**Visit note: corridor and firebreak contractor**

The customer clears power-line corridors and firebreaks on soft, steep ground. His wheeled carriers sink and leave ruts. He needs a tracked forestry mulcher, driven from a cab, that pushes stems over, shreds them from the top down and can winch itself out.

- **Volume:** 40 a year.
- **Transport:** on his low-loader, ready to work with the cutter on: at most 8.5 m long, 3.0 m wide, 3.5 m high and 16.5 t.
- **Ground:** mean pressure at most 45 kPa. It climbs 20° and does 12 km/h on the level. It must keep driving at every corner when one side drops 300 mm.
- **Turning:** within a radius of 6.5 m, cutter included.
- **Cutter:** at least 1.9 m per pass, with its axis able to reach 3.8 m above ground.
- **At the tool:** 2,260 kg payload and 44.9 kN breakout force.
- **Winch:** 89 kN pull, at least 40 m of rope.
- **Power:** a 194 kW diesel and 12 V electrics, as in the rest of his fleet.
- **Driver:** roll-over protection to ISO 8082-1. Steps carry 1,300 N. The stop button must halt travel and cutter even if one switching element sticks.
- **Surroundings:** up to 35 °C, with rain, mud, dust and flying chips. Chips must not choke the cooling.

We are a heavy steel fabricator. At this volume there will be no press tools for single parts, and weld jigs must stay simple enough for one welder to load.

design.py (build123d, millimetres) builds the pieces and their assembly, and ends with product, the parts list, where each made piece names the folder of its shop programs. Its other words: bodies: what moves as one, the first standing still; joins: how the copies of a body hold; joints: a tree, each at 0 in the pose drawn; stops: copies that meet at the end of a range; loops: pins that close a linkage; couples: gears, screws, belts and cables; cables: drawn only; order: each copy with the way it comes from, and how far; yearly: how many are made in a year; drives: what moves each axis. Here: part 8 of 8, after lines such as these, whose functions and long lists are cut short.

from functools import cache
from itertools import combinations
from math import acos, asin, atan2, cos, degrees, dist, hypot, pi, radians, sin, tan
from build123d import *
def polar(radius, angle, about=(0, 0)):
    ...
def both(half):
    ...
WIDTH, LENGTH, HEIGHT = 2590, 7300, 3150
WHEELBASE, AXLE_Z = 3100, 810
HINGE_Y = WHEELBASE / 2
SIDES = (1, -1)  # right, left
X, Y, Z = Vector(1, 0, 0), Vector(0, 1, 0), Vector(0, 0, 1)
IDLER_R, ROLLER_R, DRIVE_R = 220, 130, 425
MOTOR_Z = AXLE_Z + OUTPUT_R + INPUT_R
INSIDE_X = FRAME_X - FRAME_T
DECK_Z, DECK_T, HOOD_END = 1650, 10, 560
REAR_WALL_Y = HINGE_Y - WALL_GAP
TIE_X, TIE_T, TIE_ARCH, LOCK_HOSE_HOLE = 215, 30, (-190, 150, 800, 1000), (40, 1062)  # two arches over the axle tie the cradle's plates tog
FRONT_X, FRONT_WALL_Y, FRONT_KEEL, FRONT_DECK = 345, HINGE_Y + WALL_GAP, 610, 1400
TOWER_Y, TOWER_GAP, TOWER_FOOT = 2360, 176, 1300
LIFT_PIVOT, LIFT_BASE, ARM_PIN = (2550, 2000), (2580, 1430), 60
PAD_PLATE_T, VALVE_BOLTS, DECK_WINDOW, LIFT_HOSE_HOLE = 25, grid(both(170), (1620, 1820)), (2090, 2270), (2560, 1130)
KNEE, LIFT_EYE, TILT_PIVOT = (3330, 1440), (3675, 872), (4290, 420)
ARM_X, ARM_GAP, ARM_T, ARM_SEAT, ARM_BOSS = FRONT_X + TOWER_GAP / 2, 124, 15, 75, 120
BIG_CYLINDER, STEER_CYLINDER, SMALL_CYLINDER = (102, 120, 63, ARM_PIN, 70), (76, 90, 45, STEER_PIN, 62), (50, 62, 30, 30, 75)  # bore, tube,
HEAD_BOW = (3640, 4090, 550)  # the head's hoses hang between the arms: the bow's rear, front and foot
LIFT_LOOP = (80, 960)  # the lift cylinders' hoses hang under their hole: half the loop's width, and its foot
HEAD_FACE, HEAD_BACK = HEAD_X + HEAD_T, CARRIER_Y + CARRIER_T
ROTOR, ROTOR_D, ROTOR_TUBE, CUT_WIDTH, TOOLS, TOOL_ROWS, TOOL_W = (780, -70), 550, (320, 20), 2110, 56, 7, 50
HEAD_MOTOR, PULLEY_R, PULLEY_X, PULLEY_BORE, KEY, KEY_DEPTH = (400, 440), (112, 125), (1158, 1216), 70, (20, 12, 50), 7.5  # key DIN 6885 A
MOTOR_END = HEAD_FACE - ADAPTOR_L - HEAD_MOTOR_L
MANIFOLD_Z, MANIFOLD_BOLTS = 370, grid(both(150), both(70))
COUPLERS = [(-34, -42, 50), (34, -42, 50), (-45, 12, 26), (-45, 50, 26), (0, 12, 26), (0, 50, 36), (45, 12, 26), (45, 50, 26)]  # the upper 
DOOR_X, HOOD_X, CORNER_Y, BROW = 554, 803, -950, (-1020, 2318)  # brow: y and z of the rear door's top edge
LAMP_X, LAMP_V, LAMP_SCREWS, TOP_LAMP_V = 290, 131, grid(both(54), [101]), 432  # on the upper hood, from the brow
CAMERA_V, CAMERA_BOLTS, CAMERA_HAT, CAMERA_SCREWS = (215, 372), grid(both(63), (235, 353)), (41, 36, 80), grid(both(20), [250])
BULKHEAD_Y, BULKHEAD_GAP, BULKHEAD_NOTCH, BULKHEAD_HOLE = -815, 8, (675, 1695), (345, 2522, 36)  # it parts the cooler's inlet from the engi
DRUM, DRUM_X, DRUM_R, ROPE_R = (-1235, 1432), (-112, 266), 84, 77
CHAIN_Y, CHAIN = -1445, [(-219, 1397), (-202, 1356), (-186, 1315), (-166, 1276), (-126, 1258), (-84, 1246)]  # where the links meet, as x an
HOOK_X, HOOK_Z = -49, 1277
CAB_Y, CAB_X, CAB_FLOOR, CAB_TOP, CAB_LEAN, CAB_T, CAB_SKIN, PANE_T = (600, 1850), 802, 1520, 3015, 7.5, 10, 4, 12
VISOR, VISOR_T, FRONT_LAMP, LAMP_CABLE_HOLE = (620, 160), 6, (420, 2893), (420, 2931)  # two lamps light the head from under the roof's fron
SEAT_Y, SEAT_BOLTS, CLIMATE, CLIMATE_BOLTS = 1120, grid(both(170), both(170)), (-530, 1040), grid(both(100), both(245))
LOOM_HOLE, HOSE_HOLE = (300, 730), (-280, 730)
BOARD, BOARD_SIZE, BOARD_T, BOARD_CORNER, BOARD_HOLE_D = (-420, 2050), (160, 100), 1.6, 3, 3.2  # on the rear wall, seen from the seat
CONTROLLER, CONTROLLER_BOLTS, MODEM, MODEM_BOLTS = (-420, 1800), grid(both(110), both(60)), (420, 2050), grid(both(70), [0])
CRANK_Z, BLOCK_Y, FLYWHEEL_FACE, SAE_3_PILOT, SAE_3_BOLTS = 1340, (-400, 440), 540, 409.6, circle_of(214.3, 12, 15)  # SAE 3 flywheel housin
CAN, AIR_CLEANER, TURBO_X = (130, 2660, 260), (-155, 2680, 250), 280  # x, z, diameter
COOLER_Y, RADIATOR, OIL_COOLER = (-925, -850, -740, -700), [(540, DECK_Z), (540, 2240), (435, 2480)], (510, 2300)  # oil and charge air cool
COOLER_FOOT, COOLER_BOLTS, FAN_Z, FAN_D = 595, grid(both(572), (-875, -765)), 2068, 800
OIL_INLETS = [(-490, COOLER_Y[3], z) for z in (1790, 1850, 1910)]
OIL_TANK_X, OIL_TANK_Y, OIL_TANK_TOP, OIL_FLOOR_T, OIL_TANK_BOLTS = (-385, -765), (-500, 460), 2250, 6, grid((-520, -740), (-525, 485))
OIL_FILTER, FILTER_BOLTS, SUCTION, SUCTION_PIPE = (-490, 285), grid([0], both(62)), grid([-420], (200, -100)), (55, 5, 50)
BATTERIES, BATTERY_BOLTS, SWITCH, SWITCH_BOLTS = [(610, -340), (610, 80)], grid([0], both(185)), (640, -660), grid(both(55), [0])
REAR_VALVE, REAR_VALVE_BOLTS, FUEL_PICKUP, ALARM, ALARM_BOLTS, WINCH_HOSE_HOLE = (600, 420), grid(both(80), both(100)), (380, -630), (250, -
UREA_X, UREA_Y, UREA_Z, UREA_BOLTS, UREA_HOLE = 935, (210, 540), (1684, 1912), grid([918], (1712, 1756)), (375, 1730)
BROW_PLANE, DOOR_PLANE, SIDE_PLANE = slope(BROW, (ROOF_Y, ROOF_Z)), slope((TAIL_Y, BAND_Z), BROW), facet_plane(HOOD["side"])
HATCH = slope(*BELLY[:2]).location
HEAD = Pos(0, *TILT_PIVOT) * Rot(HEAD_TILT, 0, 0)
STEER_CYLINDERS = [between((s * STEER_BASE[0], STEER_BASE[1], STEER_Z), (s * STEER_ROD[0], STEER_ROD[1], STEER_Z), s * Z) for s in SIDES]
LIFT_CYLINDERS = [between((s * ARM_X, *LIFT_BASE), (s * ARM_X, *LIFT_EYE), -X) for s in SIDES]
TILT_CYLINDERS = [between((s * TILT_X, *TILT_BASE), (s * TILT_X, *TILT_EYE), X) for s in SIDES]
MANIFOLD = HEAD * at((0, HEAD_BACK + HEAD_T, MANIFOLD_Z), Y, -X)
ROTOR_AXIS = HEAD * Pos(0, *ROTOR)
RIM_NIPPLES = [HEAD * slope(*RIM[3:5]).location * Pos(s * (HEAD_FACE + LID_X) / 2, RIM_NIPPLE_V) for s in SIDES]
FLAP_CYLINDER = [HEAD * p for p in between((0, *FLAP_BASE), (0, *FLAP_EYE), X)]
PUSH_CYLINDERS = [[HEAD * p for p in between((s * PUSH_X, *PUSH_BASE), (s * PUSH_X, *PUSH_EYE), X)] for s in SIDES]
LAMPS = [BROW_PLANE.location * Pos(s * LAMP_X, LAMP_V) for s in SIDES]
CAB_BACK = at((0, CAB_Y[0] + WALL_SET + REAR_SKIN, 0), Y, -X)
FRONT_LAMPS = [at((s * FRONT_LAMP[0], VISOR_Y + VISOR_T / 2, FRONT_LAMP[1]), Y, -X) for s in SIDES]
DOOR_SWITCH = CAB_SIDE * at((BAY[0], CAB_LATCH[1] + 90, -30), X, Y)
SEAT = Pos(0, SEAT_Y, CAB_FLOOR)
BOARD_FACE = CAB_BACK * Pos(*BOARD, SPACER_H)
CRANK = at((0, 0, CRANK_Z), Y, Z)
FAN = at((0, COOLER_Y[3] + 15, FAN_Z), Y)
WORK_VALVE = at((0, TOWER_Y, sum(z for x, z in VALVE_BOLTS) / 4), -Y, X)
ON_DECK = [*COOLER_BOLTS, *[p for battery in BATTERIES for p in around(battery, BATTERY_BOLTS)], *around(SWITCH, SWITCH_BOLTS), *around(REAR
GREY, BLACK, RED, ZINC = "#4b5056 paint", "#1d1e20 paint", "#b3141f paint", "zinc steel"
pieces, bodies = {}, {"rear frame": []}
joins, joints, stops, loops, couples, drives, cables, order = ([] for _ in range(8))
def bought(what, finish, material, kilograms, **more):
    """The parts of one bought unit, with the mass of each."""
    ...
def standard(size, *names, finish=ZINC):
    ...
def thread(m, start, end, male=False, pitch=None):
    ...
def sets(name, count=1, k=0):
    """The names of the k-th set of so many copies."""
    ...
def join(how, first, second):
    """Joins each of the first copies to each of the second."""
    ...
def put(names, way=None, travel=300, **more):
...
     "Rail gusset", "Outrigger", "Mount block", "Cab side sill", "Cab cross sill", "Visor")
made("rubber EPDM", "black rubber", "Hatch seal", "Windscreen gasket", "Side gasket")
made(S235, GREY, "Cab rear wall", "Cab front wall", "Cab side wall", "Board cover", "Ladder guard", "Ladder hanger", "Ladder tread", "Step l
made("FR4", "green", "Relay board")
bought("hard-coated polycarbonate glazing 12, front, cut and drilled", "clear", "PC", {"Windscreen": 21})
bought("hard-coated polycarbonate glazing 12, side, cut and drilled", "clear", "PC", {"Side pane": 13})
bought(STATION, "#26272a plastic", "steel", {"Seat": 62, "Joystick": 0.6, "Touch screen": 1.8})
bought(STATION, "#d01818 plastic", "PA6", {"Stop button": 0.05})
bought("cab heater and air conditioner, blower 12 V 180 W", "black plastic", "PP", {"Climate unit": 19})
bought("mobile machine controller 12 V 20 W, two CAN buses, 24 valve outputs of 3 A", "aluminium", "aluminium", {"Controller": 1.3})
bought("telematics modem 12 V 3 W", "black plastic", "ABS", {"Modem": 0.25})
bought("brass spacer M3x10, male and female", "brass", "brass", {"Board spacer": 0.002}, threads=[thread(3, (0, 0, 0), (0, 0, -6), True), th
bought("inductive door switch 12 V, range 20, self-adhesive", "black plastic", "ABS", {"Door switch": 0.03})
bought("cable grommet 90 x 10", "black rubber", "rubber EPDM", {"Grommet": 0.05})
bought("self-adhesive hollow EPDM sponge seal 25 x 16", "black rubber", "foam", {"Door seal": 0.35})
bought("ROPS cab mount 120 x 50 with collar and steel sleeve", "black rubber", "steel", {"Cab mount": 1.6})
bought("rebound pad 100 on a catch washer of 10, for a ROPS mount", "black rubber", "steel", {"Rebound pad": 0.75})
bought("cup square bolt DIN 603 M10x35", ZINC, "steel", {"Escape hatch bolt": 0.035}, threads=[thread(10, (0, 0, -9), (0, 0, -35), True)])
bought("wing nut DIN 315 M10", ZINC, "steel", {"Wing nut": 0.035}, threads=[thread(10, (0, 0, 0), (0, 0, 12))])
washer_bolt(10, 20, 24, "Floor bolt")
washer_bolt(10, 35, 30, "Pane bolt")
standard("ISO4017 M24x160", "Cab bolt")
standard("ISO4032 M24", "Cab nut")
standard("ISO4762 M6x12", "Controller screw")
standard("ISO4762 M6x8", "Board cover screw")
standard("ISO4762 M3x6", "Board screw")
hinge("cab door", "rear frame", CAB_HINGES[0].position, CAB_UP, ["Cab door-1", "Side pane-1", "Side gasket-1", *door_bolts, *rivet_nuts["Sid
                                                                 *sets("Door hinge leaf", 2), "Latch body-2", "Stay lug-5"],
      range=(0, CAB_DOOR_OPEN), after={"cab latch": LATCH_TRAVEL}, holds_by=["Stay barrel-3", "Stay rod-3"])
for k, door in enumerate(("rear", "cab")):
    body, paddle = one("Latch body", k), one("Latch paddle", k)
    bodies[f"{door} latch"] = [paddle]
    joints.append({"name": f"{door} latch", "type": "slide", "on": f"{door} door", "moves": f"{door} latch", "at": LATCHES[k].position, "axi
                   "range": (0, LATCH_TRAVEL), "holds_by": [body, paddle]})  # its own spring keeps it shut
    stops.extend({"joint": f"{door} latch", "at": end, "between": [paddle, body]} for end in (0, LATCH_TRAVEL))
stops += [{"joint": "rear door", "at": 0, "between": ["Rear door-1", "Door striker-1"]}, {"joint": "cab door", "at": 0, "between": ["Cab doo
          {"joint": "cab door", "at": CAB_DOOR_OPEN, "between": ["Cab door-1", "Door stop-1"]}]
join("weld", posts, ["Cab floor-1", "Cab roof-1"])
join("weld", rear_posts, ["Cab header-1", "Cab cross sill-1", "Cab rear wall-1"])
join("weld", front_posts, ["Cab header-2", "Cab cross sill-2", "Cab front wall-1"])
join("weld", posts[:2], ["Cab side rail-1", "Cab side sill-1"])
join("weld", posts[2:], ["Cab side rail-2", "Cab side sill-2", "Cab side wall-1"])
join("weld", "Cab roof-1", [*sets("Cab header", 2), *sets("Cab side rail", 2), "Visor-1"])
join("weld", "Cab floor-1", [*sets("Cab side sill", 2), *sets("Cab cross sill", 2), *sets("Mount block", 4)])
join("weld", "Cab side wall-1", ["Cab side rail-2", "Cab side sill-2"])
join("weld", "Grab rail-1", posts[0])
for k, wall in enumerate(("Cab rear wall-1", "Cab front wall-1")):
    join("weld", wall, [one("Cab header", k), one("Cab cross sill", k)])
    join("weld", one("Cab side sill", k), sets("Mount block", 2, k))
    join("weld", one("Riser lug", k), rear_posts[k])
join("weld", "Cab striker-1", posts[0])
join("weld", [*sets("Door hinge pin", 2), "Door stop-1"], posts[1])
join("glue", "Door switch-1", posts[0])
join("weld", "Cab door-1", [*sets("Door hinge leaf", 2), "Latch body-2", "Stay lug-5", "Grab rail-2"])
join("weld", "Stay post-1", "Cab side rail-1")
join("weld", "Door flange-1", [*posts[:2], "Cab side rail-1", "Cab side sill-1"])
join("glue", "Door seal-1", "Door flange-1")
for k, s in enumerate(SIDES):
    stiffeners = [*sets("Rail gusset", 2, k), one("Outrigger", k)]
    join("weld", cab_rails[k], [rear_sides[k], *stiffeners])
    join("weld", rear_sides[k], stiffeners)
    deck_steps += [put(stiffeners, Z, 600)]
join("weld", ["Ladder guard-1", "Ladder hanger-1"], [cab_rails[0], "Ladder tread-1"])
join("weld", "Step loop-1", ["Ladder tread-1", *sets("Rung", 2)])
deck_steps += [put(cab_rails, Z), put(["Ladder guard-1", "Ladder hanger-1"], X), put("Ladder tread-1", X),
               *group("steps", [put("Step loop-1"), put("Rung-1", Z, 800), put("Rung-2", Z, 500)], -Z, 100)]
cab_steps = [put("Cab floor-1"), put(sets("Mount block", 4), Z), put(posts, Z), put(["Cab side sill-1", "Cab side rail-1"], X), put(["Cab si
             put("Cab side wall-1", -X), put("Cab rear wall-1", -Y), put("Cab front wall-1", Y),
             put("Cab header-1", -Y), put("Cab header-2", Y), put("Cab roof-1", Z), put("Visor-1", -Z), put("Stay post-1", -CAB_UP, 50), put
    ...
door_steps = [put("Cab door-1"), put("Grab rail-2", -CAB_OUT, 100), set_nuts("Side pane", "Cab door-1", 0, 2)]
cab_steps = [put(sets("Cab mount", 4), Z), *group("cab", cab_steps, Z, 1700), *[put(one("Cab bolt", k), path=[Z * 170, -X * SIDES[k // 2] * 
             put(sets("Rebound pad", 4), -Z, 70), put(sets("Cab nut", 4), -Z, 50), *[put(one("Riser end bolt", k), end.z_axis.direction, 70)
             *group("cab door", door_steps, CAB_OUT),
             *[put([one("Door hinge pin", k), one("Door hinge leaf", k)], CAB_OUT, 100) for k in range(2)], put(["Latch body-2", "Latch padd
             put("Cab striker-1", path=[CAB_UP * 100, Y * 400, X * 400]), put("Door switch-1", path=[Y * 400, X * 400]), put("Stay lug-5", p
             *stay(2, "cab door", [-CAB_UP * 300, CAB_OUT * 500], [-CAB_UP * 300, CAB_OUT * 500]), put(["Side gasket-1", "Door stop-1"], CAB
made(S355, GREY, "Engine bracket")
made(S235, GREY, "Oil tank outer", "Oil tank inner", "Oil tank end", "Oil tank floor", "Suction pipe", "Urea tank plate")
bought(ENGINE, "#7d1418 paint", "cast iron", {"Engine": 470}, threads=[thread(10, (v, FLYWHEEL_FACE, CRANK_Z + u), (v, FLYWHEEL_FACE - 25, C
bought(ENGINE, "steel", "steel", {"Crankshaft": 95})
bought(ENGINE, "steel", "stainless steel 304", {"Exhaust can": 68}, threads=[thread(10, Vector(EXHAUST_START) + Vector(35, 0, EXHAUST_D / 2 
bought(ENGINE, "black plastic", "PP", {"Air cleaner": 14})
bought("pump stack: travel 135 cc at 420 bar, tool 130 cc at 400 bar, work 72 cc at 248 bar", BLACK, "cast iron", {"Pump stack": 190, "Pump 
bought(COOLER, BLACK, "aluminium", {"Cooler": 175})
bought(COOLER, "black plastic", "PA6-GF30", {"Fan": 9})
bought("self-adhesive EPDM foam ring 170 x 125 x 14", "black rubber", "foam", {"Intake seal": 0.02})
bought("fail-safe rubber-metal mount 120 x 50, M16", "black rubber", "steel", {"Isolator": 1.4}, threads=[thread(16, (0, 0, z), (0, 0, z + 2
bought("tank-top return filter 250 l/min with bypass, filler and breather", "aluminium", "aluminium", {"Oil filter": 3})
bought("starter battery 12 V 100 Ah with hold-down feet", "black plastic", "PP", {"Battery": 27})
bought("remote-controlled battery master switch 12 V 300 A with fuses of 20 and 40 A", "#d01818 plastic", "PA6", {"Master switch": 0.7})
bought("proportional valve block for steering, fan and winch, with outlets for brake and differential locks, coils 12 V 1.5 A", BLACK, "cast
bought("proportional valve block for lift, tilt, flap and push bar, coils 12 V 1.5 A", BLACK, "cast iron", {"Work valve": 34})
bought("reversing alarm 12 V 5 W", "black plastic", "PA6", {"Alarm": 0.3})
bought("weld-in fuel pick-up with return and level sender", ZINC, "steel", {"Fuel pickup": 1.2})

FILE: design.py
bought("urea tank 10 l with pump and M10 inserts", "#3a3e43 plastic", "HDPE", {"Urea tank": 4},
       threads=[thread(10, (x, y, z), (x, y + 16 * s, z)) for y, s in zip(UREA_Y, SIDES) for x, z in UREA_BOLTS])
washer_bolt(10, 20, 24, "Deck bolt", "Work valve bolt", "Urea tank bolt")
bought("hexagon bolt M10x25 with bonded sealing washer", ZINC, "steel", {"Filter bolt": 0.03}, threads=[thread(10, (0, 0, 0), (0, 0, -25), True)])
standard("ISO4017 M16x40", "Isolator bolt")
standard("ISO4017 M10x16", "Exhaust clamp bolt")
standard("ISO4762 M10x35", "Pump screw")
bodies["front frame"] += ["Work valve-1", *sets("Work valve bolt", 4)]
hinge("engine", "rear frame", CRANK.position, Y, ["Crankshaft-1", "Pump shaft-1"])
hinge("fan", "rear frame", (FAN * Pos(0, 0, 90)).position, Y, ["Fan-1"])
drives += [{"joint": "engine", "by": ["Engine-1", "Crankshaft-1"], "rated": 842, "peak": 990, "speed": 13200},
           {"joint": "fan", "by": ["Cooler-1", "Fan-1"], "rated": 66, "peak": 83, "speed": 12000}]  # at 165 and 207 bar; 14 kW move 9 m3/s of air, which warms by 20 K
tank_skin, deck_bolts = ["Oil tank outer-1", "Oil tank inner-1"], sets("Deck bolt", len(ON_DECK + OIL_TANK_BOLTS))
join("weld", "Oil tank floor-1", [*tank_skin, *sets("Oil tank end", 2), *sets("Suction pipe", 2)])
join("weld", tank_skin, sets("Oil tank end", 2))
join("weld", *tank_skin)
join("weld", "Fuel pickup-1", "Rear deck-1")
join("weld", sets("Urea tank plate", 2), hood_sides[0])
for k in range(2):
    join("weld", sets("Engine bracket", 2, k), rear_sides[k])
power_pack = [put(["Engine-1", "Crankshaft-1", "Exhaust can-1", "Air cleaner-1"]), put(["Pump stack-1", "Pump shaft-1"], Y, 100), put(sets("Pump screw", 12), Y, 50)]
oil_tank = [put("Oil tank floor-1"), put(sets("Suction pipe", 2), -Z, 50), put(sets("Oil tank end", 2), Z), put(tank_skin[1], X), put(tank_skin[0], -X), set_nuts("Filter", tank_skin[1]),
            put("Oil filter-1", Z, 350), put(sets("Filter bolt", 2), Z, 40)]
engine_steps = [put(sets("Engine bracket", 4), Z, 600), put("Fuel pickup-1", Z, 600), put(sets("Isolator", 4), Z, 600), *[put(sets("Isolator bolt", 2, k), path=[-Z * 60, -s * X * 200, Z * 900]) for k, s in enumerate(SIDES)], *group("power pack", power_pack, Z, 1000),
                put(sets("Isolator bolt", 4, 1), Z, 60), put(["Cooler-1", "Fan-1"], Z, 700), *group("oil tank", oil_tank, Z, 800),
                put([*sets("Battery", 2), "Master switch-1", "Rear valve-1", "Alarm-1"], Z), put(deck_bolts, Z, 40), put("Work valve-1", -Y, 200), put(sets("Work valve bolt", 4), -Y, 40)]
hood_steps += [put(sets("Urea tank plate", 2), X), put("Urea tank-1", X), put(sets("Urea tank bolt", 2), -Y, 30), put(sets("Urea tank bolt", 2, 1), Y, 30)]

# ---- Hoses and cables
# Oil: the travel pump feeds the travel motor (420 bar) and the tool pump both head motors (280 l/min, 400 bar), each in a closed loop.
#   The work pump (158 l/min, 248 bar) feeds the rear valve (steering, fan, winch, parking brake, differential locks) and the work valve (lift, tilt, flap, push bar);
#   fan, winch, flap and push bar are limited to 207 bar. The returns of both valves go through the cooler and the filter to the tank.
#   So does the hot oil of the closed loops: their flushing valves let 55 l/min into the motors' cases, which drain through the pumps' case to the cooler.
#   One suction line feeds the work pump, the other the loops' charge pumps.
# 12 V, 200 Ah: two batteries in parallel and the 140 A alternator, through the master switch to the starter and engine, the climate unit (15 A) and the relay board (25 A).
# Relay board: F1 15 A valve rail (11 A with eight coils on) through the stop relays K1 and K2 in series (16 A), to the controller's output stages and the engine's run input;
#   F2 7.5 A logic rail (4 A), to the controller, screen, joysticks, modem and camera; F3 15 A lamp rail (8.5 A), which the controller switches.
#   Each channel of the stop button lies in one relay's coil: if it is pressed, the engine stops, all valves and pumps centre and the spring brakes close.
#   The controller feeds the coils again only after it has read both relays as dropped and the driver has reset it.
# Controller: outputs of 3 A to the coils of both valve blocks, the three pumps and the travel motor, and to alarm and urea pump; inputs from the speed pickups of the
#   travel motor and the rotor and from the fuel sender; CAN 1 to the engine, CAN 2 to screen, joysticks and modem.
#   Seat switch (after 2 s) and door switch are inputs too: they ramp down travel, rotor and arms, and leave steering and fan at work.
HOSE, LOOM, LIVE = "black rubber", "black plastic", "#b3141f plastic"


def lay(d, finish, *way):
    """A hose or cable along corner points, each on the body named before it. Every corner is rounded to four diameters, or to what room there is; the last bend on a body ends on the next."""
    corners, body = [], "rear frame"
    for item in way:
        body, corners = (item, corners) if isinstance(item, str) else (body, [*corners, (body, Vector(item))])
    legs = [b - a for (_, a), (_, b) in zip(corners, corners[1:])]
    wanted = [0, *[4 * d * tan(radians(a.get_angle(b) / 2)) for a, b in zip(legs, legs[1:])], 0]
    room = [min(1, (leg.length - 1) / max(wanted[k] + wanted[k + 1], 1)) for k, leg in enumerate(legs)]
    through = [[*corners[0], legs[0].normalized()]]
    for k in range(1, len(legs)):
        setback = max(wanted[k] * min(room[k - 1:k + 1]), 0.4)
        through += [[corners[k + i][0], corners[k][1] + way * (2 * i - 1) * setback, way] for i in range(2) for way in [legs[k - 1 + i].normalized()]]
    cables.append({"d": d, "finish": finish, "through": [*through, [*corners[-1], legs[-1].normalized()]]})


def on(place, *points):
    return [(place * Pos(p)).position for p in points]


def port(barrel, size, k, reach, back=0):
    """The way into one of the two ports of a cylinder's valve."""
    bore, outer, _, _, neck = size
    spot = Vector(0, -outer / 2 - bore / 4, neck + (1.1 + 0.4 * k) * bore)
    return on(barrel, spot + Vector(0, -reach, -back), spot)


def across_hinge(x, z=1200):
    """Through both end walls and past the steering axis, in a slack bow."""
    return [(x, REAR_WALL_Y + 60, z), (x / 2, HINGE_Y, z - 80), "front frame", (x, FRONT_WALL_Y - 60, z)]


def along_arms(d, x, low, rise, guide_x=None):
    """From under the deck up between the towers, round the lift axis, and on over the cross tube."""
    y, (lane, ahead) = LIFT_PIVOT[0] - 4 * d, (x, 90) if guide_x is None else (guide_x, 2 * rise / 3)
    return [(x, y, low), (x, y, LIFT_PIVOT[1] + 7.7 * d), "arms", (lane, KNEE[0] - 60, KNEE[1] + rise), (lane, KNEE[0] + ahead, KNEE[1] + rise)]


def to_coupler(k):
    """Down between the tilt cylinders in a slack bow to the head's k-th coupler; dumping draws the bow straight."""
    (u, v, _), (rear, front, foot) = COUPLERS[k], HEAD_BOW
    return [(-u, rear + v, foot + v), (-u, front - v, foot + v), "head", *on(MANIFOLD, (u, v, -170 - v / 2), (u, v, -70))]


def to_lift_port(k, i):
    """Out through the side plate and round a hanging loop, which the rising cylinder takes up, to one of its ports."""
    (half, foot), s, up = LIFT_LOOP, SIDES[k], SIDES[i]
    x, y, z = s * (ARM_X - 15 * up), LIFT_HOSE_HOLE[0] - 20 * up, LIFT_HOSE_HOLE[1]
    return [(s * 220, y, z), (x, y, z), (x, y - half, foot), (x, y + half, foot), f"lift {k + 1} barrel", *port(LIFT_CYLINDERS[k][0], BIG_CYLINDER, i, 60)]


def work_port(x, k):
    """From the work valve's upper or lower port down through the deck."""
    y, z = TOWER_Y - 110, WORK_VALVE.position.Z + 30 * SIDES[k]
    return ["front frame", (x, y, z), (x, y - 115 + 50 * k, z), (x, y - 115 + 50 * k, 1310 + 35 * k)]


def rear_port(section, k, rise):
    x, y, z = REAR_VALVE[0] + (section - 1.5) * 50, REAR_VALVE[1] + 30 * SIDES[k], DECK_Z + 110
    return [(x, y, z), (x, y, z + rise)]

for k, s in enumerate(SIDES):
    lay(36, HOSE, (s * 120, 640, CRANK_Z), (s * 290, 720, 1290), (s * 270, 1060, 1110), (s * 85, 1095, MOTOR_Z + 30))
    lay(36, HOSE, (s * 115, 860, CRANK_Z - 20), (s * 215, 960, 1225), (s * 60, 1170, 1195), *across_hinge(s * 40), *along_arms(36, s * 40, 1200, 135), *to_coupler(k))
    for i, up in enumerate(SIDES):
        level, motor = MANIFOLD_Z + 30 * up, HEAD_MOTOR[1] + 35 * up
        lay(25, HOSE, "head", *on(HEAD, (s * 125, 220, level), (s * 350, 220, level), (s * 500, HEAD_MOTOR[0], motor), (s * MOTOR_END, HEAD_MOTOR[0], motor)))
        lay(12, HOSE, "head", *on(HEAD, (s * (80 + 25 * i), 210, MANIFOLD_Z + 90), (s * (80 + 25 * i), 210, 620 - 20 * i), (s * 560, 400 + 20 * i, 730), (s * 880, 440 + 20 * i, 820)),
            port(PUSH_CYLINDERS[k][0], SMALL_CYLINDER, i, 55)[0] - s * X * 55, f"push {k + 1} barrel", port(PUSH_CYLINDERS[k][0], SMALL_CYLINDER, i, 0)[1])
        lay(16, HOSE, *work_port(s * 120, i), *to_lift_port(k, i))
        lay(16, HOSE, *work_port(s * 72, i), *along_arms(16, s * (175 + 30 * i), 1310 + 35 * i, 150 + 30 * i), f"tilt {k + 1} barrel", port(TILT_CYLINDERS[k][0], BIG_CYLINDER, i, 0)[1])
        lay(12, HOSE, *work_port(s * 24, i), *along_arms(12, s * (80 + 20 * i), 1310 + 35 * i, 150 + 25 * i, s * 74), *to_coupler(2 + 4 * k + i))
        drop, lane = (425 - 18 * k, 480 + 22 * up), 1185 + 18 * k
        lay(12, HOSE, (REAR_VALVE[0] - 100, REAR_VALVE[1] + 30 * up, 1690 + 35 * k), (*drop, 1690 + 35 * k), (*drop, lane + 60), (330, 640 + 22 * up, lane), (s * (150 + 16 * up), 800 + 22 * up, lane),
            port(STEER_CYLINDERS[k][0], STEER_CYLINDER, i, 65 - 16 * up)[0], f"steering {k + 1} barrel", port(STEER_CYLINDERS[k][0], STEER_CYLINDER, i, 0)[1])
    lay(12, HOSE, "head", *on(HEAD, (s * 70, 250, MANIFOLD_Z + 30), (s * 70, 400, 425), (s * 70, 512, 430)), "flap 1 barrel", *on(FLAP_CYLINDER[0], (s * 12.5, -38, 140)))
    lay(16, HOSE, "head", *on(HEAD, (s * MOTOR_END, HEAD_MOTOR[0] - 50, HEAD_MOTOR[1]), (s * 540, HEAD_MOTOR[0] - 50, HEAD_MOTOR[1]), (s * 380, 188, MANIFOLD_Z), (s * 125, 188, MANIFOLD_Z)))  # case drain
    lay(6, "steel", "head", *on(RIM_NIPPLES[k], (0, 0, -7), (0, 0, -60)), *on(HEAD, (s * (HEAD_FACE + 45), *polar(150, 45, ROTOR)), (s * (HEAD_FACE + 45), *polar(98, 45, ROTOR))))  # grease line
    x, y, _ = rear_port(1, k, 0)[0]
    lay(16, HOSE, *rear_port(1, k, 200 + 25 * k), (x - 130, y - 150, 2000 + 25 * k), (x - 130, -565 - 30 * k, 2000 + 25 * k), (200, -565 - 30 * k, FAN_Z), (60, -565 - 30 * k, FAN_Z))
    x, y, _ = rear_port(2, k, 0)[0]
    gap, (hole_x, hole_y) = 24 * k, WINCH_HOSE_HOLE
    lay(20, HOSE, *rear_port(2, k, 90), (x - 15, y - 100, 2020), (500 + gap, y - 150, 2100 + gap), (500 + gap, -480, 2100 + gap), (615 + gap, -745, 1880), (615 + gap, -755, 1675), (615 + gap, -970, 1675),
        (450, -1030 - gap, 1760 + gap), (hole_x, hole_y + 12 * s, 1760 + gap), (hole_x, hole_y + 12 * s, 1376 + gap), (-360, DRUM[0] + 20, 1376 + gap))  # to the winch, DN 12
lay(56, HOSE, (*SUCTION[0], DECK_Z - SUCTION_PIPE[2]), (*SUCTION[0], 1400), (-385, 900, 1370), (-300, 1110, CRANK_Z), (-90, 1110, CRANK_Z))
lay(45, HOSE, (*SUCTION[1], DECK_Z - SUCTION_PIPE[2]), (*SUCTION[1], 1450), (-340, 150, 1420), (-275, 380, 1400), (-275, 740, 1390), (-120, 740, 1390))
lay(16, HOSE, (0, 1130, MOTOR_Z - 30), (0, 1215, MOTOR_Z - 30), (-70, 1230, 1130), (-70, 1230, 1265), (-40, 1200, 1300))
lay(25, HOSE, (-120, 600, CRANK_Z + 60), (-215, 600, 1450), (-262, 380, 1560), (-300, 100, 1850), (-330, -150, 1910), (-330, -540, 1910), (-490, -600, 1910), OIL_INLETS[2])
lay(26, HOSE, (90, 1080, CRANK_Z + 20), (350, 1080, 1370), (370, 520, 1370), (370, 520, 1960), *rear_port(3, 0, 160)[::-1])
lay(26, HOSE, (90, 1150, CRANK_Z - 20), (190, 1160, 1260), (130, 1220, 1195), *across_hinge(100), (190, 2215, 1210), (190, 2215, 1720), (144, 2305, 1720))
lay(26, HOSE, "front frame", (-144, 2305, 1720), (-190, 2215, 1720), (-190, 2215, 1210), (-100, FRONT_WALL_Y - 60, 1200), (-50, HINGE_Y, 1120), "rear frame", (-100, REAR_WALL_Y + 60, 1200),
    (-130, 1200, 1195), (-330, 1150, 1230), (-330, 560, 1230), (-310, 470, 1700), (-310, -150, 1700), (-358, -330, 1790), (-358, -540, 1790), (-490, -600, 1790), OIL_INLETS[0])
lay(26, HOSE, *rear_port(3, 1, 260), (500, 440, 2150), (-358, 440, 2150), (-358, 440, 1850), (-358, -540, 1850), (-490, -600, 1850), OIL_INLETS[1])
lay(36, HOSE, (-395, COOLER_Y[3], 2400), (-395, -250, 2400), (-290, 50, OIL_TANK_TOP + 40), (-290, OIL_FILTER[1], OIL_TANK_TOP + 40), (OIL_FILTER[0] + 75, OIL_FILTER[1], OIL_TANK_TOP + 40))
lay(25, HOSE, (-115, 940, CRANK_Z + 40), (-230, 960, 1330), (-200, 1190, 1170), *across_hinge(-150, 1170), (-150, 2200, 1140), *along_arms(25, 0, 1140, 160, 0), *to_coupler(5))  # the head's case drain, DN 19
lay(8, HOSE, (REAR_VALVE[0] - 100, REAR_VALVE[1], 1705), (445, 450, 1705), (440, 530, 1170), (300, 830, 1165), (135, 830, 1100), (135, 830, AXLE_Z), (90, 830, AXLE_Z))
lay(8, HOSE, (REAR_VALVE[0] - 100, REAR_VALVE[1] - 50, 1675), (440, 370, 1675), (415, 230, 1670), (385, 130, 1480), (440, 150, 1330), (400, 120, 1080), (320, *LOCK_HOSE_HOLE), (150, *LOCK_HOSE_HOLE), (150, 0, 1020), (60, 0, AXLE_Z + 178))
lay(8, HOSE, (REAR_VALVE[0] - 100, REAR_VALVE[1] + 50, 1675), (445, 490, 1675), (445, 560, 1230), (340, 1130, 1215), (200, 1200, 1150), *across_hinge(180, 1140), (180, 2400, 1100), (60, 2900, 1060),
    (60, WHEELBASE, 1060), (60, WHEELBASE, AXLE_Z + 178))
lay(10, HOSE, (FUEL_PICKUP[0], FUEL_PICKUP[1] + 55, DECK_Z + 40), (FUEL_PICKUP[0], -520, DECK_Z + 40), (-260, -520, DECK_Z + 30), (-258, -200, 1760), (-270, 20, 2115), (-290, 185, 2115))
lay(8, HOSE, (FUEL_PICKUP[0], FUEL_PICKUP[1] + 55, DECK_Z + 65), (FUEL_PICKUP[0], -505, DECK_Z + 65), (-110, -505, DECK_Z + 55), (-110, BLOCK_Y[0], DECK_Z + 55))
for k, (d, lane) in enumerate(((20, -30), (20, -110), (12, -70), (12, 10))):  # coolant and refrigerant to the cab
    (x, y), level = polar(20, 45 + 90 * k, HOSE_HOLE), 1680 + 35 * k
    lay(d, HOSE, (CLIMATE[0] + 125, 880, level), (x, 880, level), (x, y, level), (x, y, 1470), (x + 60, y - 155, 1500 - (y - HOSE_HOLE[1])), (lane, 520, 1700), (lane, BLOCK_Y[1], 1740))
lay(12, HOSE, (-60, BLOCK_Y[0], 1780), (-60, -530, 1780), (-300, -580, 2200), (-300, -590, 2430), (-300, COOLER_Y[3], 2430))
lay(8, HOSE, (HOOD_X + 4, *UREA_HOLE), (740, *UREA_HOLE), (690, 330, 1860), (560, 215, 2150), (450, 215, 2200), (TURBO_X + 45, 215, 2150))
lay(45, HOSE, (0, BLOCK_Y[0], 1860), (0, -510, 1860), (365, -510, 2120), (365, -540, 2420), (365, COOLER_Y[3], 2420))
lay(45, HOSE, (-135, -340, 1580), (-290, -400, 1690), (-345, -570, 1720), (-345, COOLER_Y[3], 1720))
lay(60, "#b3141f rubber", (TURBO_X, -95, 1785), (TURBO_X + 90, -95, 2050), (440, -430, 2310), (440, COOLER_Y[3], 2310))
lay(60, "#b3141f rubber", (-440, COOLER_Y[3], 2310), (-440, -520, 2310), (-300, -330, 2290), (-260, -60, 2020), (-200, 0, 1810))
lay(12, "steel", (HOOK_X + 70, DRUM[0] - ROPE_R, DRUM[1] - 8), (HOOK_X + 45, CHAIN_Y + 10, DRUM[1] - 5), (HOOK_X, CHAIN_Y - 40, HOOK_Z + 146))  # the winch's rope


def through_floor(k):
    """The k-th loom's way down through the cab's grommet and back to the engine bay."""
    (x, y), level = polar(26, 45 * k, LOOM_HOLE), 1490 - 12 * k
    return [(x, y, 1600), (x, y, level), (300, 580, level)]


def from_controller(k):
    return [*on(CAB_BACK * Pos(*CONTROLLER), ((k % 3 - 1) * 60 + 12 * (k // 3 - 1), -100, 24), ((k % 3 - 1) * 60 + 12 * (k // 3 - 1), -150, 24)), *through_floor(k + 1)[:2]]


def board_plug(u, deep, high=7):
    """A lead's last straight, from that deep in its plug down past the board's lower edge."""
    return on(BOARD_FACE, (u, deep - BOARD_SIZE[1] / 2, BOARD_T + high), (u, -BOARD_SIZE[1] / 2 - 45, BOARD_T + high))


PLUS, MINUS = ([(x, y + v, DECK_Z + 240) for x, y in BATTERIES] for v in both(120))
SWITCH_IN, SWITCH_OUT = ((SWITCH[0] + u, SWITCH[1] + 62, DECK_Z + 40) for u in (20, -20))
for (first, second), x, finish in ((PLUS, 550, LIVE), (MINUS, 660, LOOM)):
    lay(12, finish, first, (x, first[1] + 60, 1925), (x, second[1] - 60, 1925), second)
lay(12, LIVE, PLUS[0], (660, -555, 1930), (660, -565, DECK_Z + 40), SWITCH_IN)
lay(12, LIVE, SWITCH_OUT, (620, -560, DECK_Z + 40), (500, -550, DECK_Z + 40), (420, -480, DECK_Z + 40), (410, 60, 1420), (292, 200, 1390))
lay(12, LOOM, MINUS[1], (450, 280, 1940), (380, 340, 1600), (135, 340, 1600))
lay(10, LOOM, (190, 230, 1300), (300, 150, 1330), (INSIDE_X, 100, 1300))  # the engine's earth strap
lay(9, LIVE, (310, -300, 1530), (380, -300, 1500), (380, 100, 1390), (292, 170, 1390))
lay(9, LOOM, (SWITCH[0] - 40, SWITCH[1], DECK_Z + 55), (480, -650, DECK_Z + 70), (440, -450, DECK_Z + 70), (440, 300, 1600), *through_floor(0)[::-1], (520, 760, 1900), *board_plug(-53, 21, 8)[::-1])
lay(8, LOOM, (SWITCH[0] - 40, SWITCH[1] + 20, DECK_Z + 25), (490, -630, DECK_Z + 25), (430, -450, DECK_Z + 20), (425, 300, 1580), (300, 580, 1390), (*LOOM_HOLE, 1390), (*LOOM_HOLE, 1570),
    (200, 680, 1570), (CLIMATE[0] + 60, 680, 1570), (CLIMATE[0] + 60, CLIMATE[1] - 220, 1570))
lay(14, LOOM, *board_plug(-2, 5), *on(CAB_BACK * Pos(*CONTROLLER), (-2, 130, 24), (-2, 100, 24)))
lay(6, LOOM, *board_plug(51, 4, 4), (380, 740, 1920), (420, 900, 1900), *on(SEAT, (330, -120, 480), (330, -120, 520)))
lay(5, LOOM, *on(SEAT, (380, -150, 570), (440, -150, 570)), *on(DOOR_SWITCH, (0, 0, 120), (0, 0, 14)))

lay(7, LOOM, *on(CAB_BACK * Pos(*CONTROLLER), (20, 100, 30), (20, 130, 40)), (360, 760, 1900), *on(SEAT, (310, -170, 440), (310, -170, 520)))
lay(6, LOOM, *on(CAB_BACK * Pos(*CONTROLLER), (20, 100, 16), (20, 125, 16)), *on(CAB_BACK * Pos(*MODEM), (0, -125, 20), (0, -65, 20)))
lay(10, LOOM, *from_controller(0), (300, 580, 1478), (395, 505, 1500), (470, 530, 1800), (540, 530, 1760), (525, REAR_VALVE[1] + 85, DECK_Z + 55))
lay(9, LOOM, *from_controller(1), (100, 760, 1466), (55, 720, 1466))
for y, z in ((900, 1465), (1100, 1440)):
    lay(6, LOOM, (55, y - 190, z + 5), (100, y - 170, z + 5), (100, y - 20, z), (55, y, z))
lay(6, LOOM, (55, 1130, 1440), (135, 1150, 1420), (135, 1215, 1300), (20, 1190, 1080), (0, 1130, 1060))
lay(10, LOOM, *from_controller(2), (300, 1150, 1440), (200, 1190, 1220), *across_hinge(150), (160, 2250, 1230), (160, 2250, 1540), (120, 2305, 1560), (120, 2305, WORK_VALVE.position.Z - 95))
lay(6, LOOM, "front frame", (-120, 2305, WORK_VALVE.position.Z - 95), (-120, 2305, 1560), (-160, 2250, 1540), (-160, 2250, 1260), *along_arms(6, 0, 1255, 125), *to_coupler(4))
lay(6, LOOM, "head", *on(HEAD, (125, 190, MANIFOLD_Z - 40), (400, 200, 290), (560, 360, 340), (MOTOR_END, 360, 400)))
lay(9, LOOM, *from_controller(3), (280, 575, 1442), (260, 575, 1600), (-235, 480, 1650), (-240, 300, 1650), (-270, 50, 1600), (-215, 50, 1600))
for k, end in enumerate((on(LAMPS[0], (110, 110, -25), (110, 0, -40), (82, 0, -40)), on(BROW_PLANE.location, (290, 272, -14), (0, 285, -16), (0, sum(CAMERA_V) / 2, 4)))):
    x, z = BULKHEAD_HOLE[0] + 7 - 14 * k, BULKHEAD_HOLE[1] - 8
    lay(7, LOOM, *from_controller(4 + k), (340 + 14 * k, 580, 1430 - 14 * k), (320 + 14 * k, 490 - 12 * k, 1520), (x, 490 - 12 * k, z), (x, BULKHEAD_Y - 20, z), *end)
lay(6, LOOM, *on(LAMPS[0], (-82, 0, -40), (-150, 0, -50)), *on(LAMPS[1], (150, 0, -50), (82, 0, -40)))
lay(7, LOOM, *on(CAB_BACK * Pos(*CONTROLLER), (-18, 100, 24), (-18, 120, 24)), (560, 660, 1960), (LAMP_CABLE_HOLE[0] + 80, 690, LAMP_CABLE_HOLE[1]), (LAMP_CABLE_HOLE[0], 1700, LAMP_CABLE_HOLE[1]),
    (LAMP_CABLE_HOLE[0], CAB_Y[1], LAMP_CABLE_HOLE[1]), *on(FRONT_LAMPS[0], (0, 30, -62 - VISOR_T)))
lay(6, LOOM, *on(FRONT_LAMPS[0], (82, 0, -40)), *on(FRONT_LAMPS[1], (-82, 0, -40)))
lay(5, LOOM, *on(LAMPS[1], (-82, 0, -40), (-110, 0, -40), (-110, 110, -25)), *[(-BULKHEAD_HOLE[0], BULKHEAD_Y + y, BULKHEAD_HOLE[1] - 8) for y in (-20, 60)],
    *on(BROW_PLANE.location, (0, TOP_LAMP_V, -70), (0, TOP_LAMP_V, -16)))
lay(6, LOOM, *from_controller(6), (340, 580, 1406), (345, 470, 1420), (415, 320, 1560), (420, 290, 1760), (480, -560, 1760), (FUEL_PICKUP[0] + 32, FUEL_PICKUP[1], DECK_Z + 90))
lay(5, LOOM, (FUEL_PICKUP[0] + 32, FUEL_PICKUP[1], DECK_Z + 110), (560, -640, 1800), (655, -735, 1800), (655, -750, 1668), (655, -890, 1668), (672, -950, 1700), (600, -1020, 1690), (450, -1090, 1705), (ALARM[0] + 50, ALARM[1], DECK_Z + 55))
lay(5, LOOM, (REAR_VALVE[0] + 75, REAR_VALVE[1] - 85, DECK_Z + 55), (690, 300, 1720), (750, UREA_HOLE[0] - 7, UREA_HOLE[1]), (HOOD_X + 4, UREA_HOLE[0] - 7, UREA_HOLE[1]))

# ---- Order of assembly
order += [*rear_weldment, *rear_drive_line, *[put(unit, places[0].z_axis.direction, 1000) for unit, places in zip(steering_cylinders, STEER_CYLINDERS)], *front_half, *steering_steps, *deck_steps, put("Belly hatch-1", -Z), put(sets("Hatch bolt", 3), -HATCH.z_axis.direction, 50),
          *engine_steps, *pump_hatches, *hood_steps, *cab_steps, *tail_steps, *[step for k in range(4) for step in track_unit(k)], *arm_steps, *head_steps]

CREEP = 16  # degrees a second at the drive wheels
show, clock = [], 0
for seconds, pose in ((1, {"steering": 0, "lift": 12, "tilt": -8}), (2, {"lift": 55, "tilt": -35, "flap": 105, "push bar": -15}), (2, {"lift": 2, "tilt": -6, "flap": 25, "push bar": 25}),
                      (1.5, {"steering": -28, "lift": 10})):
    clock += seconds
    show.append({"move": {**pose, "rear right track": CREEP * clock, "roll": radians(CREEP * clock) * DRIVE_R, **{shaft: 360 * clock for shaft in ("rotor", "engine", "fan")}}, "seconds": seconds, "steady": True})
use = {"show": show, "bends": [["Door seal-1", "Cab door-1"]],
       "rolls": {"along": Y, "wheels": []},
       "tools": [{"on": "Rotor tube-1", "at": ROTOR_AXIS.position, "payload_kg": 2260}],  # half the tipping load, less the head
       "carries": [{"on": ["Seat-1"], "newtons": 1300}],
       "spec": {"grams": 14742000, "size": [LENGTH, WIDTH, HEIGHT], "volts": 12,
                "loads": [{"on": "Carrier plate-1", "newtons": 44900, "way": -Z}, {"on": "Winch drum-1", "newtons": 89000, "way": -Y}, {"on": "Rung-1", "newtons": 1300, "way": -Z}]}}

product = {"name": "Four-track forestry mulcher", "yearly": 40, "pieces": pieces, "bodies": bodies, "joins": joins, "joints": joints, "stops": stops,
           "loops": loops, "couples": couples, "drives": drives, "cables": cables, "order": order, **use}
